Subject: desktop glue robot with pressure tank

Hello all,

We sell bench equipment from a catalogue to small workshops and training labs. Many of them lay silicone beads by hand, and unevenly. We want to offer a desktop three-axis glue dispensing robot, fed from a pressure tank for 2600 ml silicone cartridges on a trolley. We expect 300 sets a year.

The working space is 300 x 300 mm and 100 mm high, at 500 mm/s level and 250 mm/s upright. It must take 8 kg of work and fixture, and a 2 kg tool on the head beside the glue valve. It should return to a taught point within 0.1 mm. Hoses and cables aside, the robot must fit 750 x 750 mm of bench, stand no higher than 700 mm and weigh no more than 45 kg, so that two people can lift it.

The cartridges are 116 mm across and 287 mm long over the neck, with bores from 104 to 112 mm. The neck is 25 mm across and 10 mm long. Shop air is 6 bar and the tank relieves at 7 bar. Keep the vessel under 50 bar litres (Pressure Equipment Directive, Article 4(3)). Reloading must need no tools. The trolley's handle must take 150 N.

Tips have the Luer lock of ISO 80369-7. Users also want to work with the glue valve in the hand, without the robot, and to have regulated, switched air for a second valve.

On an emergency stop or a power cut the head must not drop and the glue must stop. Supply is 230 V, 200 W at most. Our teach pendant has a 9-pin D-sub plug and needs a place on the robot.

We mill, turn, cut sheet by laser, fold and weld in house. Our suppliers cast, forge, extrude, mould plastics and rubber, cut gears, coat, and make circuit boards.

Regards

The designer's answer:

**What moves, and what pushes**

I start with the loads. I allow 1.4 kg for a table and its carriage, so 8 kg of work makes 9.4 kg. For the head I allow 3.7 kg for the upright unit, 1.3 kg for its slide and valve, and 2 kg for the tool: 7 kg in all, of which 3.3 kg, or about 33 N, goes up and down. The largest force is in the tank: 7 bar on a seal 146 mm across lifts the lid with 0.7 x 16,740 = 11.7 kN.

A bridge that travels over a fixed table would move about 15 kg (beam 5, columns 3, head 7) and would want a drive on both sides. An arm from one post would put 7 kg at 300 mm, or 21 N·m, on its root, and the tip's sag would change with every position. I choose a fixed gantry. The table moves front to back, and the head moves along the beam. A table 150 mm deep with 300 mm of stroke sweeps 450 mm, which fits a base 525 mm deep. A 300 mm table would sweep 600. Larger work therefore overhangs the 210 x 150 mm table on its fixture.

**Sixty millimetres a turn**

A screw of 10 mm lead would need 3,000 rpm for 500 mm/s, where a stepper has little torque left. A 20-tooth pulley of 3 mm pitch moves a belt 60 mm a turn, so the motor runs at 500 rpm. Its radius is 9.55 mm, so a NEMA 23 motor of 1.2 N·m pulls 125 N at rest and, with 0.62 N·m at speed, 65 N. Before friction that gives 65 / 9.4 = 6.9 m/s², and the loaded table reaches full speed in 18 mm. One full step is 0.3 mm, so the drivers must microstep; at 1/32 a step is 0.0094 mm.

The upright axis could take a screw with its motor in line. The housing ends 598 mm above the bench. Motor and brake add 85 mm and a coupling about 25, which makes 708. With a belt, the motor sits behind the housing, over the beam. A belt lets the head fall without power, so this motor has a spring-applied brake of 1 N·m: 105 N at the belt against 33 N.

All three axes share motor, pulley, idler, tensioner, belt clamp and end stops. The table runs on two size-15 profile rails 69 mm apart. X and Z have one rail each with two blocks. The head tilts the X blocks with about 6 N·m, where one block of this size takes some 45 at rest, but one rail is less stiff in roll than two.

**A frame of long sections**

The beam has an open front chamber for rail and belt and a closed one, 79 mm deep, for the 56 mm long motor and the cables. Three hundred sets take 315 m of side profile and 139 m of beam a year, enough for our own extrusion dies in 6063. Castings would need the same rail seats milled and thicker walls than 3 mm. Each seat is milled with a 1 mm shoulder that aligns the rail. Dowels set columns to base, beam to columns and Z housing to X carriage. Most flat parts are laser cut; the table, tool plate and lid are milled from 6061 plate.

**Pushing silicone**

At 6 bar the piston of a 112 mm cartridge takes 5.9 kN. A ram alone would need a bore of that size. I let the tank's air push, which also supports the cartridge's wall from outside. A 32 mm cylinder on the lid adds up to 480 N, keeps the piston moving and lifts the follower out. Rod and follower weigh 0.5 kg, and without air only the friction of the seals would keep them from sinking back into the cartridge. The cylinder therefore has an end lock at its tail: a sprung pin catches the piston at the top, and air on the piston's upper side frees it. At 100 mm across, the follower enters the 104 mm bores too. A shell of 139.7 mm bore leaves 4.6 litres above the floor; at 7 bar that is 32 bar litres. Hoop stress is only 0.7 x 139.7 / 12.7 = 7.7 MPa, and the flat floor, reckoned as a freely supported disc, sees 47, against 235 for the steel. The 6.35 mm wall is there because its rim must cover the lid's 4.6 mm seal groove.

A ring of bolts would need a spanner. I use a hinge on one side and one swing bolt with a T-handle on the other. With the ram's push the lid lifts with 12.2 kN. The hinge, 100 mm from the axis, takes 5.8 kN and the bolt, at 90 mm, 6.4 kN. If the fork's cheeks bear at their middles, the hinge pin sees 44 N·m and about 465 MPa, so both pins must be quenched and tempered 42CrMo4, which yields at 900. The seal is squeezed 0.9 mm. About 0.6 of a turn of the M12 nut gives that back on the bolt's side, so air should escape while the bolt still holds the lid.

The glue valve is a 5 mm spool in a lip seal, worked by a 16 mm air cylinder that pushes with 100 N at 5 bar. It rises to shut, with 75 N. After the lip closes it rises one more millimetre and draws about 20 mm³ back from the tip. The solenoid valve's port that is live at rest feeds the underside of the piston, so a power cut shuts the glue. Two clamp screws release the valve for hand use. A selector on the trolley then connects its solenoid to a trigger switch and a mains adapter.

The handle is 19 mm square tube, 1.6 mm thick. At 150 N each upright carries 43 N·m at the vent hole near its foot, about 87 MPa against 235. The hole's edge peaks near 230, so fatigue there and at the weld must still be worked out.

**Wires, assembly, service**

The stop button has two contacts. Each breaks one of two relays in series before the drivers; one also cuts the solenoid valves, the other the Z brake. X and Z leads rise through the hollow left column, and the Z leads go on through a cable chain on the beam. All end in one 20-pole plug behind the rear panel, where the drivers are reached too.

The base is built first, with its rails, belt and console, then the table and the pan with the electronics. The beam, built on the bench, goes between the columns, and the Z unit hangs on its carriage. Covers, chain, valve and air box follow. The jack screws that tension the X and Z belts are reached through the right column and the Z bottom plate. The tank is welded before its rim is faced and its outlet tapped.

**Against the brief**

- Working space: met, 300 x 300 x 113 mm. Work 100 mm high passes under the Z housing, which clears the table by 112 mm.
- Speeds, 8 kg and 2 kg: met by calculation before friction. With 65 N at speed the loaded table gets 6.9 m/s², and the rising slide, less its 33 N of weight, 9.7. The drag of chain and hoses is to be measured.
- 0.1 mm: to be tested. There are no encoders, so a lost step goes unseen until the next homing.
- Bench and height: met, 667 x 660 x 610 mm of 750 x 750 x 700, with air box, pendant and plugs.
- Mass: to be weighed; I estimate 37.5 kg.
- Supply: 230 V met. The 200 W is to be measured: about 7.1 A at 24 V is 170 W, or some 196 W at the socket if the power supply is 87 % efficient.
- Cartridges, 50 bar litres and reloading without tools: met, with 117.5 mm between the guides and 32 bar litres. The 7 bar relief valve is fitted; the tank needs a pressure test. Safe reloading is missed as long as the lid can be loosened under pressure.
- Handle, 150 N: met for static strength, but missed for stability, as the trolley tips first.
- Luer lock, hand use, second air outlet, pendant socket and hook: met.
- Stop and power cut: the brake holds the head, 105 N against 33; how far it sinks before the brake grips is to be tested. On the robot the glue valve shuts, but only while there is air. In hand use the stop is missed.

Some weak spots remain. The stop button does not act on the hand-worked ram, nor on the glue valve in hand use, and the tank stays under pressure until it is vented. The trolley needs a stop button of its own that cuts the gun's solenoid and vents ram and tank. Whoever reloads could loosen the lid too early or be caught by the follower, so before release tank and ram must be made to get air only while the lid is clamped, and to vent before it can be loosened. Still to be worked out are a valve that feels the clamped bolt, the time it takes to empty the tank, and a lock that holds the T-handle until the tank is empty. The ram's end lock keeps the raised follower up when its air is vented. If the air fails, only friction holds the glue valve, so its cylinder needs a spring that shuts it. Under full load the bed plate sags about 0.2 mm, and more near the ends of the travel, so points should be taught with the work in place. If the trolley's front wheels are blocked, about 43 N at the handle tips it (25 kg, 120 mm behind the wheels, 686 mm high). Before release the trolley needs a wheelbase long and wide enough that 150 N does not tip it. At 25 kg the wheels would have to stand 150 x 0.686 / (25 x 9.81) = 0.42 m from the centre of mass on every side, and somewhat less under a heavier deck. Deck, castors and hose lengths have to be laid out anew for that. The model has neither the lid's interlock and venting nor such a trolley, stop button or spring. What thick silicone loses in the long hose is still to be tested.

design.py (build123d, millimetres) builds the pieces and their assembly, and ends with product, the parts list, where each made piece names the folder of its shop programs. Its other words: bodies: what moves as one, the first standing still; joins: how the copies of a body hold; joints: a tree, each at 0 in the pose drawn; stops: copies that meet at the end of a range; loops: pins that close a linkage; couples: gears, screws, belts and cables; cables: drawn only; order: each copy with the way it comes from, and how far; show: about six seconds of the product at work; carries: the load of its use; yearly: how many are made in a year; spec: the ratings, loads, sizes and flows of such a product; drives: what moves each axis; tools: tool points with their payload. Part 1 of 5:

FILE: design.py
"""Desktop three-axis glue dispensing robot with a 2600 ml silicone pressure tank on a trolley."""
import math
from collections import defaultdict, namedtuple
from functools import cache

from build123d import *


# ---------------------------------------------------------------- stock and standards
FOIL, SHEET, PANEL, STRAP, PAN_T, CAP_T, PLATE, SLAB = 0.91, 1.21, 1.52, 1.9, 2.66, 3.04, 6.35, 9.53
COARSE = {3: 0.5, 4: 0.7, 5: 0.8, 6: 1.0, 8: 1.25, 10: 1.5, 12: 1.75}
CLEAR = {3: 3.4, 4: 4.5, 5: 5.5, 6: 6.6, 8: 8.5}
M5, G18, G14, G12 = (5, 0.8), (9.728, 0.907), (13.157, 1.337), (20.955, 1.814)  # ports: M5, ISO 228 G1/8, G1/4, G1/2
DOWEL_D, DOWEL_TIGHT, DOWEL_SLIP = 4, -0.02, 0.03  # ISO 2338 m6: pressed into one piece, a slip fit in the other

# ---------------------------------------------------------------- base
FOOT_H, FOOT_D, FOOT_X, FOOT_Y = 18, 38, 160, (65, 460)
BASE_W, BASE_D, BASE_H = 464, 525, 117
WALL = 3  # of the extrusions
SIDE_W, LEDGE_W, LEDGE_T = 20, 14, 6
SLOT_Z, SLOT_MOUTH, SLOT_LIP, SLOT_W, SLOT_DEEP = (22, 104), 8.2, 2.5, 15, 9  # T-slots for M6 nuts
SIDE_PORT_Z = (38, 88)
INNER_W = BASE_W - 2 * SIDE_W
BED_TOP = BASE_H - 1
LEDGE_X, LEDGE_Y = INNER_W / 2 - LEDGE_W / 2, (45, 190, 335, 480)  # bed and pan screws
ANGLE_LEG, ANGLE_T, ANGLE_L, ANGLE_HOLE, ANGLE_PITCH, ANGLE_Z = 31.75, 3.175, 40, 20, 24, 63
DECK_PANEL_W = 150
CONSOLE_TOP, CONSOLE_NOSE, CONSOLE_FACE, CONSOLE_CHIN, CONSOLE_SLOPE = 16, 70, 50, (58, 50), 28
CONSOLE_PORTS, CHEEK_T = [(-16, 110.5), (-6, 91), (-64, 75), (-6, 31), (-44, 6)], 3.42
BUTTON_X, STOP_X, BUTTON_Y = (14, 66, 168), 117, -41
BUTTON_Z = BASE_H + (BUTTON_Y + CONSOLE_TOP) * math.tan(math.radians(CONSOLE_SLOPE))
ROCKER_AT, ROCKER_CUT = (167, 27), (28.5, 22)
CONSOLE_BACK, CUTOUT_R, WINDOW_R = 4, 2, 6
DSUB_AT, DSUB_CUT, DSUB_PITCH = (-157, 30), (20, 11.4), 25
DSUB_NOSE, DSUB_REAR = (16.3, 7.9), (19.3, 10.7)  # D-sub, IEC 60807 shell size E
CONSOLE_WINDOWS = [((87, 61), (174, 44)), ((-150, 61), (48, 44))]  # wire ways in the back wall
FAN_AT, FAN_PITCH, INLET_AT, INLET_CUT, INLET_PITCH = (130, 58), 50, (-140, 55), (27.5, 32), 40
EARTH_AT, CONSOLE_EARTH_Z, TRIGGER_AT = (-95, 35), 50, (70, 35)
SUPPLY_AT, SUPPLY_PITCH = (-125, 210), (50, 150)
DRIVER_X, DRIVER_Y, DRIVER_PITCH = 155, (395, 265, 135), 112  # Y, X and Z driver
BOARD_AT, BOARD_SIZE, BOARD_PITCH, BOARD_PROP, BOARD_T, BOARD_LIFT = (5, 190), (100, 160), (90, 150), 33, 1.6, 10
COUPLER_AT, COUPLER, COUPLER_PITCH, COUPLER_PLUG_L = (-105, 410), (46, 18, 14), 56, 16  # for the gantry's leads

# ---------------------------------------------------------------- gantry
COLUMN_W, COLUMN_D, COLUMN_H = 34, 115, 474
COLUMN_Y = BASE_D - COLUMN_D
COLUMN_WALL, CABLE_WAY_D = 4, 22
COLUMN_BOLT_Y, COLUMN_PORT_X = (23, 92), (11, 24)
COLUMN_DOWEL_Y = (10, 105)
RISER_Y, RISER_TOP = 83, 453  # cable way through the left column
BEAM_H = 100
BEAM_Z = FOOT_H + COLUMN_H - BEAM_H / 2
BEAM_FRONT = 24  # rail seat to the beam's face
BEAM_PORTS = [(45, -6), (45, -80), (-43, -12), (-43, -80)]
BEAM_DOWELS = [(-23, -4.5), (45, -60)]
FACE_COVER_H, FACE_SCREW_X, FACE_SCREW_PITCH = 78, 260, 31
HATCH, HATCH_WINDOW, HATCH_PITCH, HATCH_Y, HATCH_R = (73, 78), (59, 64), (66, 48), -3.5, 5
CHAIN_PITCH, CHAIN_W, CHAIN_H, CHAIN_Y, CHAIN_START = 20, 30, 18, 478, -150
CHAIN_LINKS, CHAIN_LYING, CHAIN_BEND, CHAIN_KNEES = 26, 10, 14, 7  # in all, never lifted, before the bend, hinges in it
CHAIN_KNEE = 180 / CHAIN_KNEES
CHAIN_RISE = CHAIN_PITCH / math.tan(math.radians(CHAIN_KNEE / 2))
CHAIN_END = CHAIN_START + CHAIN_PITCH * (2 * CHAIN_BEND + CHAIN_KNEES - 1 - CHAIN_LINKS)
CHAIN_SCREW, CHAIN_SCREW_PITCH = 21, 14  # from the end link's pin

# ---------------------------------------------------------------- belt axes
# An axis has x along its travel and y across, both from the belt loop's middle, and z up from the rail's seat.
Drive = namedtuple("Drive", "travel centres middle rails rail_l block_x carriage_l stop_y pose")
Y_AXIS = Drive((-150, 150), 390, 7, (-27.5, 41.5), 440, 31, 104, 42, -21)
X_AXIS = Drive((-150, 150), 390, -12, (-35,), 440, 31, 104, -35.5, 21)
Z_AXIS = Drive((-63, 50), 228, -17, (-35,), 240, 22, 90, -35.5, 45)  # at its lower end the tip touches the table
FLOOR, WEB, RIB_W = -3, 6, 17
SHOULDER_W, SHOULDER_H = 2, 1  # what milling a seat leaves of the extruded pad, as the rail's datum
RAIL_W, RAIL_H, RAIL_PITCH = 15, 10, 40  # miniature profile rail 15
BLOCK_L, BLOCK_W, BLOCK_TOP, BLOCK_PITCH = 42, 32, 16, (20, 25)
Y_CARRIAGE_T, X_CARRIAGE_T, BLOCK_THREAD, BLOCK_HEAD = 4.5, 6.5, 4, (6.5, 2)  # stock screws end 0.5 off the floor of the blocks' threads
MOTOR_S, MOTOR_L, MOTOR_PITCH, MOTOR_PILOT, MOTOR_SHAFT = 56.4, 56, 47.14, 38.1, 6.35  # NEMA 23
BELT_PITCH, BELT_W, BELT_Z, PULLEY_TEETH = 3, 9, 8, 20  # HTD 3M
PITCH_R = BELT_PITCH * PULLEY_TEETH / (2 * math.pi)
BELT_LAND, BELT_BACK, TOOTH_LINE, TOOTH_D = PITCH_R - 0.38, PITCH_R + 0.8, PITCH_R - 0.58, 1.9
CLAMP_TEETH, CLAMP_L, CLAMP_Y, CLAMP_H, CLAMP_SLIT, CLAMP_DEEP = 14, 44, (-2.5, 14.4), 15, 2.5, 12.6
CLAMP_GAP_D, CLAMP_SQUEEZE = TOOTH_D - 0.1, 0.15  # the gaps pinch the teeth, and the gib squeezes the belt's back
CLAMP_SCREWS, GIB_H, GIB_PITCH, GIB_SCREW_L = [(-15, 2), (15, 2)], 12.3, 7.5, 3  # a key reaches the set screws between the rail blocks
SLED_X, SLED_W, SLED_T, SLED_LUG, SLED_SCREWS = (-18, 7), 36, 4.5, (6, 10, 13), [(-9, -13.5), (-9, 13.5)]
SLED_SLACK, SLED_TAKE_UP, JACK_Z = 5, 3, 9  # the belt needs 3.9 of slack to pass the idler's flange
ANCHOR, ANCHOR_X, ANCHOR_PITCH = (7.938, 32, 12.7), -26, 22
END_STOP, END_STOP_NOTCH, END_STOP_PITCH, END_STOP_SCREW_X = (15.875, 34, 25.4), (19, 14), 26, 3.5
BUFFER_W, BUFFER_H, BUFFER_L, BUFFER_Z, OVERRUN = 32, 6, 6, 22, 1
BEARING = (6, 13, 5)  # 686
SENSOR_Y, SENSOR_BACK, SENSOR_SCREWS, GROMMET_D = 20, 28, (-9, -15.5), 8
FLAG_X, FLAG_L, FLAG_H, FLAG_FOOT, FLAG_HOLE, FLAG_PITCH = -34, 20, 13, 11, 6.5, 12

NEEDLE_Y = 299
Y_COVER_W, Y_COVER_TOP, Y_COVER_SKIRT, Y_FRONT, Y_LIP, Y_PORT = 120, 25, 13, 6, 6, (56, 21)
Y_ENDS = (Y_FRONT - NEEDLE_Y, BASE_D - NEEDLE_Y)
Y_BAR, Y_BAR_L, Y_BAR_PITCH, Y_CAP_SCREW = 12.7, 104, 50, (45.5, 5)
Y_CARRIAGE_L, Y_CARRIAGE_W, RISER_T, RISER_H = Y_AXIS.carriage_l, 140, 8, 28
Y_BRIDGE_W, Y_WING_Z = 102.4, 3
TABLE, TABLE_R, TABLE_GRID, TABLE_SCREW_PITCH = (210, 150, 9), 8, (33, 36), 60
X_CARRIAGE_L, X_CARRIAGE_TOP, Z_MOUNT_PITCH = X_AXIS.carriage_l, 36, (72, 94)
X_PLATE_W, X_FLANGE_W, X_FLANGE_T = 88, 108, 8
Z_MID = 443  # height of the Z belt loop's middle
Z_W, Z_ENDS, Z_WALL, Z_BACK = 112, (-149, 155), 34, FLOOR - WEB
Z_PORTS = [(-49, -3), (49, -3), (Z_AXIS.rails[0] - Z_AXIS.middle, -4.5)]
Z_COVER_W, Z_COVER_TOP, Z_COVER_SCREW_PITCH, COVER_T = 70, 47, 30, 2
GUARD_W, GUARD_RIB, GUARD_PITCH = 84, 7, 200  # leaves slots of 11, too narrow for a finger
Z_PLATE_T, Z_LUG = 8, (44, 10, 9)
HOOD_W, HOOD_BACK, HOOD_L, HOOD_T, HOOD_PORT = 110, -71, 79, 2.5, (50, -66)
HOOD_NOTCH = (35, 20, 11)  # across, wide, deep
HOOD_GROOVES = (-19, -42, -64)
BRAKE_D, BRAKE_L = 56, 29  # the Z motor's brake stands out of the hood, inside the chain's loop
SLIDE_L, SLIDE_W, SLIDE_T, ARM_L, ARM_T, ARM_TOP = Z_AXIS.carriage_l, 104, 8.5, 60, 9, 51
TOOL_TOP, TOOL_BOTTOM, TOOL_T, TOOL_PITCH = 67, -135, 8, 35.5

# ---------------------------------------------------------------- air box and pendant
BOX_INSIDE, BOX_H, BOX_Z = 70, 222, 272
BOX_W = BOX_INSIDE + 2 * PANEL
BOX_GAUGE_Z, BOX_OUTLET_Z, BOX_KNOB_Z, BOX_TOP_Y = 171, 110, 50, 89
BOX_INLET_Z, BOX_STUDS, BOX_VALVE, BOX_LEAD = 32, [(72, 14), (72, 197)], (74, 95), (97, 175)
SOLENOID_PITCH = 16
PENDANT_Y, PENDANT_Z, PENDANT_H, PENDANT_T, PENDANT_EYE = 463, 301, 207, 34, 220
HANGER_W, HANGER_H, HANGER_ARM, HANGER_T, HANGER_Z = 80, 25, 60, 3.42, 380
HOOK_W, HOOK_L, HOOK_RISE = 20, 40, 25  # the hook rises, so that the pendant can't shake off
PENDANT_OFF, EYE_FRONT = HANGER_T + 2.2, 14  # the pendant leans on the screws' heads
HOOK_ROOT = PENDANT_Z + PENDANT_EYE - HANGER_Z - (PENDANT_OFF + EYE_FRONT) * math.tan(math.radians(HOOK_RISE))
HANGER_SCREWS = [(-8, HANGER_H / 2), (18, HANGER_H / 2), (0, 104)]

# ---------------------------------------------------------------- dispensing valve, heights from the holder's lower ledge
VALVE_Z, VALVE_OFF, VALVE_D, VALVE_STROKE = 337, 31, 19.94, 5
HOLDER_W, HOLDER_FRONT, HOLDER_T, HOLDER_TOP, HOLDER_SCREWS = 28, -17, 8, 81, (33, 48, 63)
HOLDER_FOOT, HOLDER_TAPER = 18, 17  # width at the lower end, height from which it narrows
COLLAR_D, LUER_LOCK, LUER_Z = 10.9, (7.8, 2.5), (-8.2, -1.5)  # Luer lock, ISO 80369-7, inside the lower ledge
NOSE_H, BODY_Z, SEAT_Z, GLUE_Z, BODY_TOP = 31, 103, 123, 131, 164
FLANGE_D, FLANGE_T, POST_PITCH, POST_L, GLUE_TURN = 31, 6, 18, 30, -45
SPOOL_D, SPOOL_WAIST, SPOOL_TIP, WAIST_Z, CHAMBER_D = 5, 3, 118, (123.5, 135.5), 6.5
WAIST_RAMP, RELIEF_W, TOMMY_Z = 3.5, 1.3, 184  # the ramps enter the seat's lip at 16 degrees
GLAND_D, GLAND_H, BARREL_THREAD = 8.2, 2.5, (14, 1)  # for the seat's heel, and for an O-ring 4.8 x 1.9 at the top
SEAT_FLANGE, SPIGOT_PLAY = 0.75, 0.6  # barrel and body clamp the seat's flange, which keeps the glue from their thread
JOINT_GLAND_D, JOINT_GLAND_H = 15, 2.2  # for an O-ring 12 x 1.5 between barrel and body
SPANNER_D, SPANNER_DEEP, SPANNER_Z = 4, 2.5, (92, 151)  # holes for hook spanners at the back
ACTUATOR_Z, ACTUATOR_S, ACTUATOR_L, ACTUATOR_ROD = BODY_TOP + STRAP + POST_L, 29, 40, 4.5

# ---------------------------------------------------------------- trolley and tank, tank heights from the deck's top
TROLLEY_AT, TROLLEY_TURN = (480, -92), 5
DECK_W, DECK_D, DECK_CLIP, CASTOR_H = 272, 408, 10, 70
CASTOR_X, CASTOR_Y, CASTOR_TURN, CASTOR_PITCH, CASTOR_TRAIL, WHEEL_D = 102, (37, 366), (121, 112, -90, -42), 48, 23, 50
TUBE, TUBE_WALL, TUBE_R, HANDLE_W, HANDLE_H, HANDLE_Y = 19.05, 1.6, 2.5, 255, 606, 394
STUB, STUB_L, STUB_Z, RING_R, RING_WIRE, RING_AT = 15.875, 32, 469, 20, 5, (94, 367)
HAND_VALVE_AT, HAND_VALVE_PITCH, RIVET_NUT_D = (107, 183), 20, 5
SELECTOR, SELECTOR_LEADS = (44, 22, 56), dict(gun=-15, robot=-5, adapter=5, coil=15)  # on the left upright
GUN_VALVE_AT, MANIFOLD_AT, MANIFOLD_PITCH = (-82, 335), (-20, 258), 46
ADAPTER_AT, ADAPTER_TURN, PLUG_AT, PLUG_TURN = (40, 283), 13, (90, 318), -10
TANK_Y, TANK_D, TANK_WALL, TANK_H = 137, 152.4, 6.35, 341
SEAT_D, SEAT_H, SEAT_SPIGOT, NECK_BORE, NECK_Z, PASSAGE_D = 50, 32, 40, 26, 28, 16
SEAT_SCREW_R, OUTLET_Z, OUTLET_TURN, OUTLET_R, RISER_L = 17, 15.5, 120, 125, 180
CARTRIDGE_D, CARTRIDGE_BORE, CARTRIDGE_TOP = 116, 112, 318  # 2600 ml
NECK_LEAD, GUIDE_T, GUIDE_PLAY, GUIDE_Z, GUIDE_TURNS = 3, 4.76, 0.75, (25, 75), (0, 90, 180, 270)
LID_D, LID_T, LID_EAR, LID_EAR_W, LID_SLOT = 170, 29, 108, 36, 13
GROOVE_D, GROOVE_W, GROOVE_H, GROOVE_ANGLE, LID_CORD = 146, 4.6, 4.1, 76, 5  # a dovetail whose mouth keeps the O-ring in
GROOVE_ENTRY = 6.6  # where the cutter goes in and the ring is prised out
HINGE_X, HINGE_Z, HINGE_T, HINGE_W, HINGE_TOP, HINGE_FORK = 100, 313.5, 19, 60, 60, 17.5
HINGE_BOLT_Z, HINGE_BOLT_PITCH, LUG_T, PIN_D = 362, 30, 19.05, 10
REST_W, REST_END, REST_DROP = 44, 128, 10.5
PLUG_WELD = ((96, 0), (22, 11))
SWING_X, SWING_Z, SWING_GAP, SWING_LUG = -90, 311, 15, (11, 14)
EYE_D, EYE_W, EYE_HOLE, SWING_L = 25, 14, 12, 80  # DIN 444 M12
SLEEVE_D, SLEEVE_L, BAR_D, BAR_L = 22, 58, 7.938, 85
RELIEF_AT, VENT_AT, STEM_AT, STEM_L = (0, -52), (0, 48), (46, 0), 48
RAM_D, RAM_L, RAM_CAP, RAM_STROKE, RAM_TURN, RAM_SHOULDER = 37, 316, 17, 250, 36, 31
RAM_NOSE, RAM_ROD = (24, 2), (10, 1.25)
RAM_LOCK = (15, 32)  # the end lock's housing on the tail cap: diameter, reach from the ram's axis
RAM_NOSE_L, ROD_D, BUSH_T, ROD_GLAND_D, ROD_GLAND_H = 20, 12, 4, 15.3, 2.6  # for an O-ring 12 x 2
NECK_SEAL_T, NECK_SQUEEZE = 4, 0.7
FOLLOWER_T, PIPE_GRIP = 20, 13
NIPPLE_L = OUTLET_R - SEAT_D // 2

# ---------------------------------------------------------------- features
EAST, WEST, NORTH, SOUTH, UP, DOWN = (1, 0, 0), (-1, 0, 0), (0, 1, 0), (0, -1, 0), (0, 0, 1), (0, 0, -1)
CUT = Mode.SUBTRACT
BOTH = (-1, 1)
Holes = namedtuple("Holes", "spots way d depth pitch blind head sink ream runout", defaults=(0, False, None, 0, False, 2))


def clearance(spots, way, size, depth, head=None, sunk=False):
    """Through holes for screws of a size: plain, counterbored (head: diameter, depth) or countersunk for ISO 10642."""
    return Holes(spots, way, CLEAR[size], depth, head=head, sink=2.24 * size + 0.1 if sunk else 0)


def tapped(spots, way, size, depth, blind=False, runout=2):
    """Tapped holes; size is a metric coarse thread or (diameter, pitch). A blind one is drilled so many pitches deeper."""
    d, pitch = size if isinstance(size, tuple) else (size, COARSE[size])
    return Holes(spots, way, d, depth, pitch, blind, runout=runout)


def dowelled(spots, way, fit, depth, blind=False):
    """Reamed holes for dowel pins."""
    return Holes(spots, way, DOWEL_D + fit, depth, blind=blind, ream=True)


def core_drill(holes):
    """Diameter and full depth of the drill for these holes."""
    if holes.ream:
        return round(holes.d - (0.5 if holes.d > 13 else 0.2), 1), holes.depth + 0.5 * holes.blind
    d = holes.d - holes.pitch
    return round(d * 2) / 2 if holes.pitch and d > 13 else round(d + 0.001, 1), holes.depth + holes.runout * holes.pitch * holes.blind


def drill(*tables):
    """Cuts tables of holes into the part being built."""
    for holes in (h for table in tables for h in table.values()):
        r = holes.d / 2
        if holes.head:
            rim = [(holes.head[0] / 2, 0), (holes.head[0] / 2, holes.head[1]), (r, holes.head[1])]
        else:
            rim = [(holes.sink / 2, 0), (r, holes.sink / 2 - r)] if holes.sink else [(r, 0)]
        end = [(r, holes.depth), (0, holes.depth)]
        if holes.blind:
            core, deep = core_drill(holes)
            step = [(r, holes.depth), (core / 2, holes.depth)] if holes.pitch or holes.ream else []
            end = [*step, (core / 2, deep), (0, deep + 0.3 * core)]
        tool = Solid.revolve(half_section([(0, 0), *rim, *end]), 360, Axis.Z)
        with Locations(*[facing(spot, holes.way) for spot in holes.spots]):
            add(tool, mode=CUT)


def facing(at, way, x=None):
    return Plane(origin=at, x_dir=x, z_dir=way).location


def half_section(profile):
    return Face(Wire.make_polygon([(r, 0, z) for r, z in profile]))


def turned(profile, mode=Mode.ADD):
    """Revolves (radius, z) points about z."""
    revolve(half_section(profile), Axis.Z, mode=mode)


def block(x0, x1, y0, y1, z0, z1, mode=Mode.ADD):
    with Locations(((x0 + x1) / 2, (y0 + y1) / 2, (z0 + z1) / 2)):
        Box(abs(x1 - x0), abs(y1 - y0), abs(z1 - z0), mode=mode)


def peg(d, length, at=(0, 0, 0), way=UP, mode=Mode.ADD):
    with Locations(facing(at, way)):
        Cylinder(d / 2, length, align=(Align.CENTER, Align.CENTER, Align.MIN), mode=mode)


def hexagon(flats, length, at=(0, 0, 0), way=UP, mode=Mode.ADD):
    face = Face(Wire.make_polygon([(*polar(flats / math.sqrt(3), a), 0) for a in range(0, 360, 60)]))
    extrude(facing(at, way) * face, amount=length, dir=way, mode=mode)


def patch(u0, u1, v0, v1, r=0, mode=Mode.ADD):
    """A rectangle in the sketch being built."""
    with Locations(((u0 + u1) / 2, (v0 + v1) / 2)):
        if r:
            RectangleRounded(abs(u1 - u0), abs(v1 - v0), r, mode=mode)
        else:
            Rectangle(abs(u1 - u0), abs(v1 - v0), mode=mode)


def window(at, size, r=0, mode=Mode.ADD):
    patch(at[0] - size[0] / 2, at[0] + size[0] / 2, at[1] - size[1] / 2, at[1] + size[1] / 2, r, mode)


def discs(spots, d, mode=Mode.ADD):
    with Locations(*spots):
        Circle(d / 2, mode=mode)


def screw_ports(spots, size, boss):
    """Bosses of an extrusion, with holes at the tap's core size."""
    discs(spots, boss)
    discs(spots, size - COARSE[size], CUT)


def outline(corners):
    """A face through corners (u, v) or (u, v, radius)."""
    if sum(a[0] * b[1] - b[0] * a[1] for a, b in zip(corners, corners[1:] + corners[:1])) < 0:
        corners = corners[::-1]
    with BuildSketch() as shape:
        Polygon(*[c[:2] for c in corners], align=None)
        for u, v, r in (c for c in corners if len(c) == 3):
            fillet(shape.vertices().sort_by_distance((u, v, 0))[0], r)
    return shape.sketch


def symmetric(half):
    return [*half, *[(-u, *rest) for u, *rest in reversed(half)]]


def run(section, x0, x1, middle=0):
    """Extrudes a (y, z) section along x."""
    extrude(Plane((x0, middle, 0), NORTH, EAST) * section, amount=x1 - x0, dir=EAST)


def corners(pitch, at=(0, 0)):
    return [(at[0] + i * pitch[0] / 2, at[1] + j * pitch[1] / 2) for i in BOTH for j in BOTH]


def level(spots, z):
    return [(x, y, z) for x, y in spots]


def polar(r, degrees):
    return r * math.cos(math.radians(degrees)), r * math.sin(math.radians(degrees))


def channel(width, leg, t):
    """Section of a sheet bent to a U, with an inside radius of one thickness."""
    return outline(symmetric([(width / 2, 0, 2 * t), (width / 2, leg), (width / 2 - t, leg), (width / 2 - t, t, t)]))


# ================================================================ base
def side_section():
    """u runs inward from the outer face."""
    with BuildSketch() as section:
        patch(0, SIDE_W, 0, BASE_H, 0.8)
        patch(WALL, SIDE_W - 4, SLOT_Z[0] + SLOT_W / 2 + WALL, SLOT_Z[1] - SLOT_W / 2 - WALL, mode=CUT)
        patch(SLOT_DEEP + WALL, SIDE_W - 4, WALL, BASE_H - WALL, mode=CUT)
        for z, way in zip(SIDE_PORT_Z, BOTH):
            patch(0, SIDE_W, z - WALL / 2, z + WALL / 2)
            patch(0, SLOT_DEEP + WALL, z, z + way * 6)
        screw_ports([(SIDE_W / 2 - 2, z) for z in SIDE_PORT_Z], 4, 8)
        for z in (PAN_T, BED_TOP - PLATE - LEDGE_T):
            patch(SIDE_W, SIDE_W + LEDGE_W, z, z + LEDGE_T)
        for z in SLOT_Z:
            patch(0, SLOT_LIP, z - SLOT_MOUTH / 2, z + SLOT_MOUTH / 2, mode=CUT)
            patch(SLOT_LIP, SLOT_DEEP, z - SLOT_W / 2, z + SLOT_W / 2, mode=CUT)
    return section.sketch


def side_holes(hand):
    """hand is 1 for the right side, whose x runs to the rear, and -1 for the left."""
    ledge = [(hand * (y - BASE_D / 2), BASE_W / 2 - LEDGE_X) for y in LEDGE_Y]
    holes = dict(
        bed=tapped(level(ledge, BED_TOP - PLATE), DOWN, 4, LEDGE_T),
        pan=tapped(level(ledge, PAN_T), UP, 4, LEDGE_T),
        angle=tapped([(hand * (ANGLE_HOLE - BASE_D / 2), SIDE_W, ANGLE_Z + s * ANGLE_PITCH / 2) for s in BOTH], SOUTH, 4, 4),
        column=dowelled([(hand * (COLUMN_Y + y - BASE_D / 2), 0, ANGLE_Z) for y in COLUMN_DOWEL_Y], NORTH, DOWEL_SLIP, WALL),
        rear=tapped([(hand * BASE_D / 2, SIDE_W / 2 - 2, z) for z in SIDE_PORT_Z], (-hand, 0, 0), 4, 11))
    if hand < 0:
        holes["cable"] = Holes([(BASE_D / 2 - COLUMN_Y - RISER_Y, SIDE_W, ANGLE_Z)], SOUTH, CABLE_WAY_D, SIDE_W)
    return holes


def side(hand):
    with BuildPart() as part:
        run(side_section(), -BASE_D / 2, BASE_D / 2)
        drill(side_holes(hand))
    return part.part


def make_right_side():
    return side(1)


def make_left_side():
    return side(-1)


def console_outline():
    brow = BASE_H - (CONSOLE_NOSE - CONSOLE_TOP) * math.tan(math.radians(CONSOLE_SLOPE))
    return outline([(0, 0), (0, BASE_H), (-CONSOLE_TOP, BASE_H, 6), (-CONSOLE_NOSE, brow, 8), (-CONSOLE_NOSE, CONSOLE_CHIN[0], 13),
                    (-CONSOLE_FACE, CONSOLE_CHIN[1], 10), (-CONSOLE_FACE, 0, 4)])


def console_section():
    skin = console_outline()
    with BuildSketch() as room:
        add(skin)
        offset(amount=-WALL)
        patch(-CONSOLE_BACK, 0, 0, BASE_H, mode=CUT)
        patch(-CONSOLE_FACE, CONSOLE_PORTS[-1][0], 0, CONSOLE_PORTS[-1][1], mode=CUT)
    with BuildSketch() as section:
        add(skin)
        add(room.sketch, mode=CUT)
        screw_ports(CONSOLE_PORTS, 4, 9)
    return section.sketch


SLOPE_IN = (0, *polar(1, CONSOLE_SLOPE - 90))
CONSOLE_HOLES = dict(
    buttons=Holes([(x, BUTTON_Y, BUTTON_Z) for x in BUTTON_X], SLOPE_IN, 19.2, WALL + 0.5),
    stop=Holes([(STOP_X, BUTTON_Y, BUTTON_Z)], SLOPE_IN, 16.2, WALL + 0.5),
    socket=tapped([(DSUB_AT[0] + s * DSUB_PITCH / 2, -CONSOLE_FACE, DSUB_AT[1]) for s in BOTH], NORTH, 3, WALL),
    angles=tapped([(x, 0, z) for x, z in corners((INNER_W - 2 * ANGLE_HOLE, ANGLE_PITCH), (0, ANGLE_Z))], SOUTH, 4, 4),
    earth=tapped([(EARTH_AT[0], 0, CONSOLE_EARTH_Z)], SOUTH, 4, CONSOLE_BACK),
    left_cheek=tapped([(-BASE_W / 2, y, z) for y, z in CONSOLE_PORTS], EAST, 4, 10),
    right_cheek=tapped([(BASE_W / 2, y, z) for y, z in CONSOLE_PORTS], WEST, 4, 10))


def make_console():
    with BuildPart() as part:
        run(console_section(), -BASE_W / 2, BASE_W / 2)
        with BuildSketch(Plane.XZ.offset(CONSOLE_FACE)):
            window(ROCKER_AT, ROCKER_CUT, CUTOUT_R)
            window(DSUB_AT, DSUB_CUT, CUTOUT_R)
        extrude(amount=-WALL, mode=CUT)
        with BuildSketch(Plane.XZ):
            for at, size in CONSOLE_WINDOWS:
                window(at, size, WINDOW_R)
        extrude(amount=CONSOLE_BACK, mode=CUT)
        drill(CONSOLE_HOLES)
    return part.part


def cheek_holes(hand):
    return dict(screws=clearance(level(CONSOLE_PORTS, CHEEK_T if hand > 0 else 0), (0, 0, -hand), 4, CHEEK_T, sunk=True))


def cheek(hand):
    with BuildPart() as part:
        extrude(console_outline(), amount=CHEEK_T)
        drill(cheek_holes(hand))
    return part.part


def make_right_cheek():
    return cheek(1)


def make_left_cheek():
    return cheek(-1)


ANGLE_HOLES = dict(
    first=clearance([(ANGLE_HOLE, ANGLE_T, s * ANGLE_PITCH / 2) for s in BOTH], SOUTH, 4, ANGLE_T),
    second=clearance([(ANGLE_T, ANGLE_HOLE, s * ANGLE_PITCH / 2) for s in BOTH], WEST, 4, ANGLE_T))


def make_corner_angle():
    with BuildPart() as part:
        with BuildSketch():
            patch(0, ANGLE_LEG, 0, ANGLE_T)
            patch(0, ANGLE_T, 0, ANGLE_LEG)
        extrude(amount=ANGLE_L / 2, both=True)
        drill(ANGLE_HOLES)
    return part.part


def rail_spots(axis):
    count = axis.rail_l // RAIL_PITCH
    return [((k - (count - 1) / 2) * RAIL_PITCH, y) for y in axis.rails for k in range(count)]


def sensor_x(axis):
    return axis.travel[1] - SENSOR_BACK


def stop_spots(axis):
    reach = axis.carriage_l / 2 + OVERRUN + BUFFER_L + END_STOP[0] / 2
    return [(end + s * reach, axis.stop_y) for end, s in zip(axis.travel, BOTH)]


def rail_datums(axis):
    """For each rail: the y of the flank that lies against its shoulder, and the side that this is on."""
    return [(y + math.copysign(RAIL_W / 2, y), math.copysign(1, y)) for y in axis.rails]


def rail_pads(axis, milled):
    """The rails' pads in the section being built: as extruded, or milled down to seat and shoulder."""
    for y, out in rail_datums(axis):
        u = y - axis.middle
        inner, outer = u - out * (RAIL_W + RIB_W) / 2, u + out * SHOULDER_W
        patch(inner, outer, FLOOR, 0)
        patch(u if milled else inner, outer, 0, SHOULDER_H)


def drive_holes(axis, thick, lead_x):
    """The holes that motor, tensioner, home sensor and end stops need in the floor of an axis."""
    end = axis.centres / 2
    return dict(
        motor_pilot=Holes([(end, 0, FLOOR)], DOWN, MOTOR_PILOT + 0.1, thick),  # NEMA 23
        motor=tapped(level(corners((MOTOR_PITCH, MOTOR_PITCH), (end, 0)), FLOOR), DOWN, 4, thick),
        sled=tapped([(x - end, y, FLOOR) for x, y in SLED_SCREWS], DOWN, 4, thick),
        axle_relief=Holes([(-end, 0, FLOOR)], DOWN, 8, thick),
        anchor=tapped([(ANCHOR_X - end, s * ANCHOR_PITCH / 2, FLOOR) for s in BOTH], DOWN, 3, thick),
        sensor=tapped([(sensor_x(axis) + x, SENSOR_Y, FLOOR) for x in SENSOR_SCREWS], DOWN, 3, thick),
        sensor_lead=Holes([(lead_x, SENSOR_Y, FLOOR)], DOWN, GROMMET_D, thick),
        end_stops=tapped([(x - math.copysign(END_STOP_SCREW_X, x), y + s * END_STOP_PITCH / 2, FLOOR) for x, y in stop_spots(axis) for s in BOTH], DOWN, 3, thick))


Y_BAR_X = Y_ENDS[0] + Y_BAR / 2
Y_BAR_SPOTS = [(Y_BAR_X, Y_AXIS.middle + s * Y_BAR_PITCH / 2) for s in BOTH]
LEAD_X = sensor_x(Y_AXIS) + 17
BED_HOLES = dict(
    **drive_holes(Y_AXIS, PLATE, LEAD_X),
    rails=tapped(level(rail_spots(Y_AXIS), FLOOR), DOWN, 3, PLATE),
    end_bar=tapped(level(Y_BAR_SPOTS, FLOOR), DOWN, 4, PLATE),
    ledges=clearance([(y - NEEDLE_Y, Y_AXIS.middle + s * LEDGE_X, FLOOR) for s in BOTH for y in LEDGE_Y], DOWN, 4, PLATE, sunk=True))


def make_bed_plate():
    with BuildPart() as part:
        with BuildSketch(Plane.XY.offset(FLOOR)):
            window((BASE_D / 2 - NEEDLE_Y, Y_AXIS.middle), (BASE_D - 0.6, INNER_W - 0.6), 2)
        extrude(amount=-PLATE)
        drill(BED_HOLES)
    return part.part


def make_deck_panel():
    with BuildPart() as part:
        with BuildSketch():
            RectangleRounded(DECK_PANEL_W, BASE_D - 0.6, 1)
        extrude(amount=FOIL)
    return part.part


BOARD_SPOTS = corners(BOARD_PITCH) + [(s * BOARD_PROP, 0) for s in BOTH]
PAN_HOLES = dict(
    ledges=clearance([(s * LEDGE_X, y, 0) for s in BOTH for y in LEDGE_Y], UP, 4, PAN_T),
    supply=clearance(level(corners(SUPPLY_PITCH, SUPPLY_AT), 0), UP, 4, PAN_T),
    feet=clearance([(s * FOOT_X, y, PAN_T) for s in BOTH for y in FOOT_Y], DOWN, 5, PAN_T),
    drivers=clearance([(DRIVER_X, y + s * DRIVER_PITCH / 2, 0) for y in DRIVER_Y for s in BOTH], UP, 4, PAN_T),
    coupler=clearance([(COUPLER_AT[0] + s * COUPLER_PITCH / 2, COUPLER_AT[1], 0) for s in BOTH], UP, 3, PAN_T),
    board=clearance([(BOARD_AT[0] + x, BOARD_AT[1] + y, 0) for x, y in BOARD_SPOTS], UP, 3, PAN_T))


def make_bottom_pan():
    with BuildPart() as part:
        with BuildSketch():
            window((0, BASE_D / 2), (INNER_W - 0.6, BASE_D - 0.6), 2)
            with Locations((0, 55)), GridLocations(12, 1, 18, 1):  # cooling air comes in here
                SlotOverall(60, 4, rotation=90, mode=CUT)
        extrude(amount=PAN_T)
        drill(PAN_HOLES)
    return part.part


REAR_HOLES = dict(
    sides=clearance([(s * (BASE_W / 2 - SIDE_W / 2 + 2), z, 0) for s in BOTH for z in SIDE_PORT_Z], UP, 4, PANEL),
    cover=clearance([(s * Y_PORT[0], BED_TOP - FLOOR + Y_PORT[1], 0) for s in BOTH], UP, 3, PANEL),
    fan=clearance(level(corners((FAN_PITCH, FAN_PITCH), FAN_AT), 0), UP, 4, PANEL),
    inlet=clearance([(INLET_AT[0] + s * INLET_PITCH / 2, INLET_AT[1], 0) for s in BOTH], UP, 3, PANEL),
    earth=clearance([(*EARTH_AT, 0)], UP, 4, PANEL),
    trigger=Holes([(*TRIGGER_AT, 0)], UP, 12.2, PANEL))


def make_rear_panel():
    with BuildPart() as part:
        with BuildSketch():
            add(outline(symmetric([(BASE_W / 2, 0, 2), (BASE_W / 2, BASE_H, 2), (Y_COVER_W / 2, BASE_H, 1), (Y_COVER_W / 2, BED_TOP - FLOOR + Y_COVER_TOP, 1)])))
            window(INLET_AT, INLET_CUT, 1, CUT)  # IEC 60320 C14 inlet
            for row in range(-3, 4):
                with Locations((FAN_AT[0], FAN_AT[1] + 7 * row)):
                    SlotOverall(2 * math.sqrt(28 ** 2 - (7 * row) ** 2), 4.5, mode=CUT)
        extrude(amount=PANEL)
        drill(REAR_HOLES)
    return part.part


# ================================================================ pieces that the three axes share
CLAMP_TOOTH_X = [(k - (CLAMP_TEETH - 1) / 2) * BELT_PITCH for k in range(CLAMP_TEETH)]
GIB_Y = BELT_BACK - CLAMP_SQUEEZE
CLAMP_HOLES = dict(
    teeth=Holes([(x, TOOTH_LINE, 0) for x in CLAMP_TOOTH_X], DOWN, CLAMP_GAP_D, CLAMP_DEEP, blind=True),  # HTD 3M
    gib=tapped([(k * GIB_PITCH, CLAMP_Y[1], BELT_Z - BLOCK_TOP) for k in (-1, 0, 1)], SOUTH, 3, GIB_SCREW_L + 0.4, blind=True),
    screws=tapped(level(CLAMP_SCREWS, 0), DOWN, 3, 8, blind=True))


def make_belt_clamp():
    """Three set screws and a gib press the belt into the tooth gaps, without play."""
    with BuildPart() as part:
        block(-CLAMP_L / 2, CLAMP_L / 2, *CLAMP_Y, -CLAMP_H, 0)
        drill(CLAMP_HOLES)
        block(-CLAMP_L, CLAMP_L, BELT_LAND, BELT_LAND + CLAMP_SLIT, -CLAMP_DEEP, 0, CUT)
    return part.part


def make_belt_gib():
    with BuildPart() as part:
        with BuildSketch():
            RectangleRounded(CLAMP_L, GIB_H, 1)
        extrude(amount=SHEET)
    return part.part


END_STOP_HOLES = dict(screws=clearance([(END_STOP_SCREW_X, s * END_STOP_PITCH / 2, END_STOP[2]) for s in BOTH], DOWN, 3, END_STOP[2], head=(6, 6)))


def make_end_stop():
    """Bridges the rail's end and backs a buffer, which the carriage meets squarely, above the rail block's end cap."""
    wide, high = END_STOP_NOTCH
    with BuildPart() as part:
        Box(*END_STOP, align=(Align.CENTER, Align.CENTER, Align.MIN))
        block(-END_STOP[0], END_STOP[0], -wide / 2, wide / 2, 0, high, CUT)
        drill(END_STOP_HOLES)
    return part.part


SLED_PLAY, SLED_SLOTS = SLED_SLACK + SLED_TAKE_UP, [(x + (SLED_TAKE_UP - SLED_SLACK) / 2, y) for x, y in SLED_SCREWS]
SLED_HOLES = dict(
    axle=tapped([(0, 0, SLED_T)], DOWN, 4, SLED_T),
    jack=tapped([(SLED_X[0], 0, JACK_Z)], EAST, 4, SLED_LUG[0]))


def make_tension_sled():
    with BuildPart() as part:
        with BuildSketch():
            patch(*SLED_X, -SLED_W / 2, SLED_W / 2, 2)
            with Locations(*SLED_SLOTS):
                SlotCenterToCenter(SLED_PLAY, CLEAR[4], mode=CUT)
        extrude(amount=SLED_T)
        block(SLED_X[0], SLED_X[0] + SLED_LUG[0], -SLED_LUG[1] / 2, SLED_LUG[1] / 2, 0, SLED_LUG[2])
        drill(SLED_HOLES)
    return part.part


ANCHOR_HOLES = dict(
    screws=clearance([(0, s * ANCHOR_PITCH / 2, ANCHOR[2]) for s in BOTH], DOWN, 3, ANCHOR[2]),
    jack=clearance([(-ANCHOR[0] / 2, 0, JACK_Z)], EAST, 4, ANCHOR[0]))


def make_tension_anchor():
    with BuildPart() as part:
        Box(*ANCHOR, align=(Align.CENTER, Align.CENTER, Align.MIN))
        drill(ANCHOR_HOLES)
    return part.part


IDLER_FLANGE, IDLER_TREAD, IDLER_LIP, IDLER_Z = 21, 16, 11.5, (-0.9, 0.2, 9.8, 11.2)  # z from the lower bearing
IDLER_SEAT = BEARING[1] - 0.015  # press fit for two 686 bearings
AXLE_COLLAR, AXLE_BORE, AXLE_L = (7.8, 1.5), 4.2, 9.8


def make_idler():
    low, first, second, top = IDLER_Z
    with BuildPart() as part:
        turned([(IDLER_LIP / 2, low), (IDLER_FLANGE / 2, low), (IDLER_FLANGE / 2, first), (IDLER_TREAD / 2, first),
                (IDLER_TREAD / 2, second), (IDLER_FLANGE / 2, second), (IDLER_FLANGE / 2, top), (IDLER_LIP / 2, top)])
        seat = IDLER_SEAT / 2
        turned([(0, low), (seat + 0.3, low), (seat, low + 0.3), (seat, 2 * BEARING[2]), (0, 2 * BEARING[2])], CUT)
    return part.part


AXLE_PROFILE = [(BEARING[0] / 2 - 0.3, AXLE_L), (BEARING[0] / 2, AXLE_L - 0.3), (BEARING[0] / 2, 0), (AXLE_COLLAR[0] / 2, 0), (AXLE_COLLAR[0] / 2, -AXLE_COLLAR[1])]


def make_idler_axle():
    with BuildPart() as part:
        turned([(AXLE_BORE / 2, AXLE_L), *AXLE_PROFILE, (AXLE_BORE / 2, -AXLE_COLLAR[1])])
    return part.part


FLAG_HOLES = dict(screws=clearance([(s * FLAG_PITCH / 2, -FLAG_HOLE, -SHEET) for s in BOTH], UP, 3, SHEET))


def make_home_flag():
    t = SHEET
    with BuildPart() as part:
        run(outline([(-FLAG_FOOT, 0), (t / 2, 0, 2 * t), (t / 2, -FLAG_H), (-t / 2, -FLAG_H), (-t / 2, -t, t), (-FLAG_FOOT, -t)]), -FLAG_L / 2, FLAG_L / 2)
        drill(FLAG_HOLES)
    return part.part


def block_spots(axis):
    return [(s * axis.block_x, y) for y in axis.rails for s in BOTH]


def carriage_holes(axis, thick):
    top = BLOCK_TOP + thick
    return dict(
        blocks=clearance([(x, y, top) for at in block_spots(axis) for x, y in corners(BLOCK_PITCH, at)], DOWN, 3, thick, head=BLOCK_HEAD),
        clamp=clearance(level(CLAMP_SCREWS, top), DOWN, 3, thick, sunk=True),
        flag=tapped([(FLAG_X + s * FLAG_PITCH / 2, SENSOR_Y - FLAG_HOLE, top) for s in BOTH], DOWN, 3, thick))


# ================================================================ Y axis
def y_channel_section(milled=True):
    half = Y_COVER_W / 2
    with BuildSketch() as section:
        add(outline(symmetric([(half, FLOOR, 0.5), (half, Y_LIP, 0.5), (half - WALL, Y_LIP, 0.5), (half - WALL, 0, 0.5)])))
        rail_pads(Y_AXIS, milled)
    return section.sketch


# The tensioner, the home sensor and the end stops stand on the bed plate, in windows of the channel
Y_WINDOWS, Y_WINDOW_R = [((-Y_AXIS.centres / 2 - 10, 0), (48, 39)), ((sensor_x(Y_AXIS), SENSOR_Y), (46, 12)), *[(at, (26, 36)) for at in stop_spots(Y_AXIS)]], 3.5
Y_BAR_SEAT = ((Y_BAR_X, Y_AXIS.middle), (Y_BAR + 8, Y_BAR_L + 4))  # the shoulders end short of the end bar
Y_CHANNEL_HOLES = dict(
    pulley=Holes([(Y_AXIS.centres / 2, 0, 0)], DOWN, 28, -FLOOR),
    screws=clearance(level(rail_spots(Y_AXIS), 0), DOWN, 3, -FLOOR),
    end_bar=clearance(level(Y_BAR_SPOTS, 0), DOWN, 4, -FLOOR))


def make_y_channel():
    with BuildPart() as part:
        run(y_channel_section(), *Y_ENDS, Y_AXIS.middle)
        with BuildSketch(Plane.XY.offset(SHOULDER_H)):
            for at, size in Y_WINDOWS:
                window(at, size, Y_WINDOW_R)
        extrude(amount=FLOOR - SHOULDER_H, mode=CUT)
        with BuildSketch():
            window(*Y_BAR_SEAT, Y_WINDOW_R)
        extrude(amount=SHOULDER_H, mode=CUT)
        drill(Y_CHANNEL_HOLES)
    return part.part


def y_cover_section():
    half, under = Y_COVER_W / 2, Y_COVER_TOP - COVER_T
    u, v = Y_PORT[0] - 3, Y_PORT[1] - 3
    return outline(symmetric([(half, Y_COVER_TOP, 1), (half, Y_COVER_SKIRT, 0.5), (half - COVER_T, Y_COVER_SKIRT, 0.5), (half - COVER_T, v), (u, v, 3), (u, under)]))


Y_COVER_HOLES = {name: tapped([(x, s * Y_PORT[0], Y_PORT[1]) for s in BOTH], way, 3, 8, blind=True)
                 for name, x, way in zip(("front", "rear"), Y_ENDS, (EAST, WEST))}


def make_y_cover():
    with BuildPart() as part:
        run(y_cover_section(), *Y_ENDS)
        drill(Y_COVER_HOLES)
    return part.part


Y_BAR_HOLES = dict(
    screws=clearance([(0, s * Y_BAR_PITCH / 2, Y_BAR) for s in BOTH], DOWN, 4, Y_BAR),
    end_plate=tapped([(-Y_BAR / 2, s * Y_CAP_SCREW[0], Y_CAP_SCREW[1]) for s in BOTH], EAST, 4, Y_BAR))


def make_y_end_bar():
    with BuildPart() as part:
        Box(Y_BAR, Y_BAR_L, Y_BAR, align=(Align.CENTER, Align.CENTER, Align.MIN))
        drill(Y_BAR_HOLES)
    return part.part


Y_PLATE_HOLES = dict(
    cover=clearance([(s * Y_PORT[0], Y_PORT[1], CAP_T) for s in BOTH], DOWN, 3, CAP_T),
    bar=clearance([(s * Y_CAP_SCREW[0], Y_CAP_SCREW[1], CAP_T) for s in BOTH], DOWN, 4, CAP_T))


def make_y_end_plate():
    with BuildPart() as part:
        with BuildSketch():
            patch(-Y_COVER_W / 2, Y_COVER_W / 2, FLOOR + 0.3, Y_COVER_TOP, 1)
        extrude(amount=CAP_T)
        drill(Y_PLATE_HOLES)
    return part.part


def y_carriage_section(stock=0):
    """A bridge over the blocks, whose wings dive under the cover's skirts and rise to the table; stock lies on the faces that are milled."""
    out, inner, top = Y_CARRIAGE_W / 2, Y_CARRIAGE_W / 2 - RISER_T, BLOCK_TOP + Y_CARRIAGE_T
    return outline(symmetric([(Y_BRIDGE_W / 2, BLOCK_TOP - stock), (Y_BRIDGE_W / 2, 7), (inner, 7), (inner, Y_WING_Z, 0.5), (out, Y_WING_Z, 0.5), (out, RISER_H + stock), (inner, RISER_H + stock),
                              (inner, 12, 1), (57, 12, 0.5), (57, 14.5), (52, 19.5), (51.4, top)]))


TABLE_SCREWS = (Y_CARRIAGE_W - RISER_T, TABLE_SCREW_PITCH)
Y_CARRIAGE_HOLES = dict(
    **carriage_holes(Y_AXIS, Y_CARRIAGE_T),
    table=tapped(level(corners(TABLE_SCREWS[::-1], (0, Y_AXIS.middle)), RISER_H), DOWN, 4, 9, blind=True))


def make_y_carriage():
    with BuildPart() as part:
        run(y_carriage_section(), -Y_CARRIAGE_L / 2, Y_CARRIAGE_L / 2, Y_AXIS.middle)
        drill(Y_CARRIAGE_HOLES)
    return part.part


TABLE_HOLES = dict(
    screws=clearance(level(corners(TABLE_SCREWS), TABLE[2]), DOWN, 4, TABLE[2], head=(8, 4.5)),
    grid=tapped([((i - 2.5) * TABLE_GRID[0], (j - 1.5) * TABLE_GRID[1], TABLE[2]) for j in range(4) for i in range(6)], DOWN, 4, TABLE[2]))


def make_table():
    with BuildPart() as part:
        with BuildSketch():
            RectangleRounded(*TABLE[:2], TABLE_R)
        extrude(amount=TABLE[2])
        drill(TABLE_HOLES)
    return part.part


# ================================================================ gantry and X axis
def column_section(hand):
    """x runs from the inner face: to the right in the right column (hand 1), to the left in the left one."""
    with BuildSketch() as section:
        patch(0, hand * COLUMN_W, 0, COLUMN_D, 1.5)
        for y0, y1 in ((WALL, (COLUMN_D - WALL) / 2), ((COLUMN_D + WALL) / 2, COLUMN_D - WALL)):
            patch(hand * COLUMN_WALL, hand * (COLUMN_W - COLUMN_WALL), y0, y1, 1, CUT)
        screw_ports([(hand * x, COLUMN_D / 2) for x in COLUMN_PORT_X], 4, 8)
        for y in (17, COLUMN_D - 17):
            window((0, y), (3, 3), mode=CUT)
        for y in (COLUMN_D / 2 - 12, COLUMN_D / 2 + 20):
            window((hand * COLUMN_W, y), (1, 1.5), mode=CUT)
    return section.sketch


JACK_AT = (BEAM_FRONT - FLOOR - JACK_Z, BEAM_Z + X_AXIS.middle - FOOT_H)  # the key for the X belt's jack screw goes through the right column

def column_holes(hand):
    inward, outside = (-hand, 0, 0), hand * COLUMN_W
    base = [(y, z) for y in COLUMN_BOLT_Y for z in SLOT_Z]
    beam = [(BEAM_FRONT - v, BEAM_Z - FOOT_H - u) for u, v in BEAM_PORTS]
    dowels = [(y, ANGLE_Z) for y in COLUMN_DOWEL_Y] + [(BEAM_FRONT - v, BEAM_Z - FOOT_H - u) for u, v in BEAM_DOWELS]
    holes = dict(
        base_access=Holes([(outside, y, z) for y, z in base], inward, 12, COLUMN_WALL),
        beam_access=Holes([(outside, y, z) for y, z in beam], inward, 10, COLUMN_WALL),
        base=clearance([(hand * COLUMN_WALL, y, z) for y, z in base], inward, 6, COLUMN_WALL),
        beam=clearance([(hand * COLUMN_WALL, y, z) for y, z in beam], inward, 5, COLUMN_WALL),
        dowels=dowelled([(0, y, z) for y, z in dowels], (hand, 0, 0), DOWEL_TIGHT, COLUMN_WALL),
        cover=tapped([(hand * (FACE_SCREW_X - BASE_W / 2), 0, BEAM_Z - FOOT_H + s * FACE_SCREW_PITCH / 2) for s in BOTH], NORTH, 3, WALL + 1),
        cap=tapped([(hand * x, COLUMN_D / 2, COLUMN_H) for x in COLUMN_PORT_X], DOWN, 4, 10))
    if hand > 0:
        holes["hanger"] = tapped([(outside, PENDANT_Y - COLUMN_Y + u, HANGER_Z + v - FOOT_H) for u, v in HANGER_SCREWS], inward, 4, COLUMN_WALL)
        holes["jack_access"] = Holes([(outside, *JACK_AT)], inward, 10, COLUMN_WALL)
        holes["jack"] = Holes([(hand * COLUMN_WALL, *JACK_AT)], inward, 8, COLUMN_WALL)
    else:
        lift = BOX_Z - FOOT_H
        holes["box"] = tapped([(outside, y, z + lift) for y, z in BOX_STUDS], inward, 4, COLUMN_WALL)
        holes["solenoid"] = tapped([(outside, BOX_VALVE[0], BOX_VALVE[1] + lift + s * SOLENOID_PITCH / 2) for s in BOTH], inward, 3, COLUMN_WALL)
        holes["lead"] = Holes([(outside, BOX_LEAD[0], BOX_LEAD[1] + lift)], inward, GROMMET_D, COLUMN_WALL)
        holes["cables"] = Holes([(0, RISER_Y, z) for z in (ANGLE_Z, RISER_TOP)], WEST, CABLE_WAY_D, COLUMN_WALL)
    return holes


def column(hand):
    with BuildPart() as part:
        extrude(column_section(hand), amount=COLUMN_H)
        drill(column_holes(hand))
    return part.part


def make_right_column():
    return column(1)


def make_left_column():
    return column(-1)


COLUMN_CAP_HOLES = dict(screws=clearance([(x, 0, STRAP) for x in COLUMN_PORT_X], DOWN, 4, STRAP))


def make_column_cap():
    with BuildPart() as part:
        with BuildSketch():
            patch(0, COLUMN_W, -COLUMN_D / 2, COLUMN_D / 2, 1.5)
        extrude(amount=STRAP)
        drill(COLUMN_CAP_HOLES)
    return part.part


BEAM_BACK = BEAM_FRONT - COLUMN_D


def beam_section(milled=True):
    """An open front chamber for rail and belt, and a closed one behind the web for motor and cables."""
    half = BEAM_H / 2
    with BuildSketch() as section:
        patch(-half, half, BEAM_BACK, BEAM_FRONT, 1.5)
        patch(WALL - half, half - WALL, BEAM_BACK + WALL, FLOOR - WEB, mode=CUT)
        patch(WALL - half, half - WALL, FLOOR, BEAM_FRONT - WALL, mode=CUT)
        patch(5 - half, half - 5, 0, BEAM_FRONT, mode=CUT)
        rail_pads(X_AXIS, milled)
        u, v = BEAM_DOWELS[1]
        patch(u - 4, half - 1, v - 4, v + 4, 1)
        for u, v in BEAM_PORTS:
            patch(u, math.copysign(half - 1, u), v - 4.6, v + 4.6)
        screw_ports(BEAM_PORTS, 5, 9.2)
    return section.sketch


HATCH_AT = (X_AXIS.centres / 2, HATCH_Y)
BEAM_CABLE_SLOT = ((204, COLUMN_Y + BEAM_FRONT - CHAIN_Y - 6), (44, 34))
BEAM_HOLES = dict(
    **drive_holes(X_AXIS, WEB, LEAD_X),
    rail=tapped(level(rail_spots(X_AXIS), 0), DOWN, 3, WEB - FLOOR),
    chain=tapped([(CHAIN_SCREW - CHAIN_START, X_AXIS.middle - BEAM_H / 2, COLUMN_Y + BEAM_FRONT - CHAIN_Y + s * CHAIN_SCREW_PITCH / 2) for s in BOTH], NORTH, 3, WALL),
    hatch=tapped(level(corners(HATCH_PITCH, HATCH_AT), BEAM_BACK), UP, 3, WALL),
    right_dowels=dowelled([(-BASE_W / 2, X_AXIS.middle + u, v) for u, v in BEAM_DOWELS], EAST, DOWEL_SLIP, 6, blind=True),
    left_dowels=dowelled([(BASE_W / 2, X_AXIS.middle + u, v) for u, v in BEAM_DOWELS], WEST, DOWEL_SLIP, 6, blind=True),
    right_column=tapped([(-BASE_W / 2, X_AXIS.middle + u, v) for u, v in BEAM_PORTS], EAST, 5, 15),
    left_column=tapped([(BASE_W / 2, X_AXIS.middle + u, v) for u, v in BEAM_PORTS], WEST, 5, 15))


def make_beam():
    with BuildPart() as part:
        run(beam_section(), -BASE_W / 2, BASE_W / 2, X_AXIS.middle)
        with BuildSketch(Plane.XY.offset(BEAM_BACK)):
            window(HATCH_AT, HATCH_WINDOW, HATCH_R)
        extrude(amount=WALL, mode=CUT)
        with BuildSketch(Plane.XZ.offset(BEAM_H / 2 - X_AXIS.middle)):
            window(*BEAM_CABLE_SLOT, WINDOW_R)
        extrude(amount=-WALL, mode=CUT)
        drill(BEAM_HOLES)
    return part.part


HATCH_HOLES = dict(screws=clearance(level(corners(HATCH_PITCH), 0), UP, 3, STRAP))


def make_motor_hatch():
    with BuildPart() as part:
        with BuildSketch():
            RectangleRounded(*HATCH, 3)
        extrude(amount=STRAP)
        drill(HATCH_HOLES)
    return part.part


FACE_COVER_HOLES = dict(screws=clearance(level(corners((2 * FACE_SCREW_X, FACE_SCREW_PITCH)), CAP_T), DOWN, 3, CAP_T))


def make_face_cover():
    with BuildPart() as part:
        with BuildSketch():
            RectangleRounded(BASE_W + 2 * COLUMN_W, FACE_COVER_H, 1)
        extrude(amount=CAP_T)
        drill(FACE_COVER_HOLES)
    return part.part


BLOCK_DATUM = X_AXIS.rails[0] - BLOCK_W / 2


def x_carriage_section(stock=0):
    """A plate with a shoulder for the blocks, and two webs that reach round the face cover; stock lies on the faces that are milled."""
    low, under, top = BLOCK_TOP - SHOULDER_H, X_CARRIAGE_TOP - X_FLANGE_T, X_CARRIAGE_TOP + stock
    half = X_PLATE_W / 2
    with BuildSketch() as section:
        add(outline(symmetric([(half, low, 0.5), (half, under), (X_FLANGE_W / 2, under, 0.5), (X_FLANGE_W / 2, top), (40.5, top), (40.5, BLOCK_TOP + X_CARRIAGE_T, 0.5)])))
        if not stock:
            patch(BLOCK_DATUM - X_AXIS.middle, half, low, BLOCK_TOP, mode=CUT)
    return section.sketch


X_CARRIAGE_HOLES = dict(
    **carriage_holes(X_AXIS, X_CARRIAGE_T),
    dowels=dowelled([(0, X_AXIS.middle + s * Z_MOUNT_PITCH[1] / 2, X_CARRIAGE_TOP - X_FLANGE_T) for s in BOTH], UP, DOWEL_TIGHT, X_FLANGE_T),
    z_housing=tapped(level(corners(Z_MOUNT_PITCH, (0, X_AXIS.middle)), X_CARRIAGE_TOP), DOWN, 5, X_FLANGE_T))


def make_x_carriage():
    with BuildPart() as part:
        run(x_carriage_section(), -X_CARRIAGE_L / 2, X_CARRIAGE_L / 2, X_AXIS.middle)
        drill(X_CARRIAGE_HOLES)
    return part.part


# ================================================================ Z axis
def z_housing_section(milled=True):
    half = Z_W / 2
    with BuildSketch() as section:
        add(outline(symmetric([(half, Z_BACK, 1), (half, Z_WALL, 2), (half - WALL, Z_WALL, 0.5), (half - WALL, FLOOR)])))
        rail_pads(Z_AXIS, milled)
        for u, v in Z_PORTS[:2]:
            patch(u, math.copysign(half - 1, u), v, v + 4)
        screw_ports(Z_PORTS, 4, 8)
        for v in (5, 14, 23):
            discs([(s * (half + 0.7), v) for s in BOTH], 3, CUT)
    return section.sketch


Z_LEAD_X = Z_ENDS[1] - HOOD_L + 5
Z_HOUSING_HOLES = dict(
    **drive_holes(Z_AXIS, WEB, Z_LEAD_X),
    rail=tapped(level(rail_spots(Z_AXIS), 0), DOWN, 3, WEB - FLOOR),
    carriage=clearance(level(corners(Z_MOUNT_PITCH[::-1], (BEAM_Z - Z_MID, Z_AXIS.middle)), FLOOR), DOWN, 5, WEB),
    dowels=dowelled([(BEAM_Z - Z_MID + s * Z_MOUNT_PITCH[1] / 2, Z_AXIS.middle, FLOOR) for s in BOTH], DOWN, DOWEL_SLIP, WEB),
    bottom=tapped([(Z_ENDS[0], Z_AXIS.middle + u, v) for u, v in Z_PORTS], EAST, 4, 11),
    top=tapped([(Z_ENDS[1], Z_AXIS.middle + u, v) for u, v in Z_PORTS], WEST, 4, 11))


def make_z_housing():
    with BuildPart() as part:
        run(z_housing_section(), *Z_ENDS, Z_AXIS.middle)
        drill(Z_HOUSING_HOLES)
    return part.part


def z_cover_section():
    half = Z_COVER_W / 2
    return outline(symmetric([(half, Z_COVER_TOP, 3), (half, Z_WALL, 0.5), (half - GUARD_RIB, Z_WALL, 0.5), (half - GUARD_RIB, Z_COVER_TOP - COVER_T, 2)]))


Z_LUG_FACE, Z_COVER_ENDS = Z_COVER_TOP - COVER_T, (Z_ENDS[0] + 0.3, Z_ENDS[1] - 0.3)
GUARD_SCREWS = corners((GUARD_PITCH, Z_COVER_W - GUARD_RIB), (sum(Z_ENDS) / 2, 0))
Z_COVER_HOLES = dict(
    screws=clearance(level(corners((Z_ENDS[1] - Z_ENDS[0] - Z_LUG[2], Z_COVER_SCREW_PITCH), (sum(Z_ENDS) / 2, 0)), Z_COVER_TOP), DOWN, 3, COVER_T),
    guard=tapped(level(GUARD_SCREWS, Z_WALL), UP, 3, 6, blind=True))
GUARD_HOLES = dict(screws=clearance(level(GUARD_SCREWS, 0), UP, 3, SHEET))
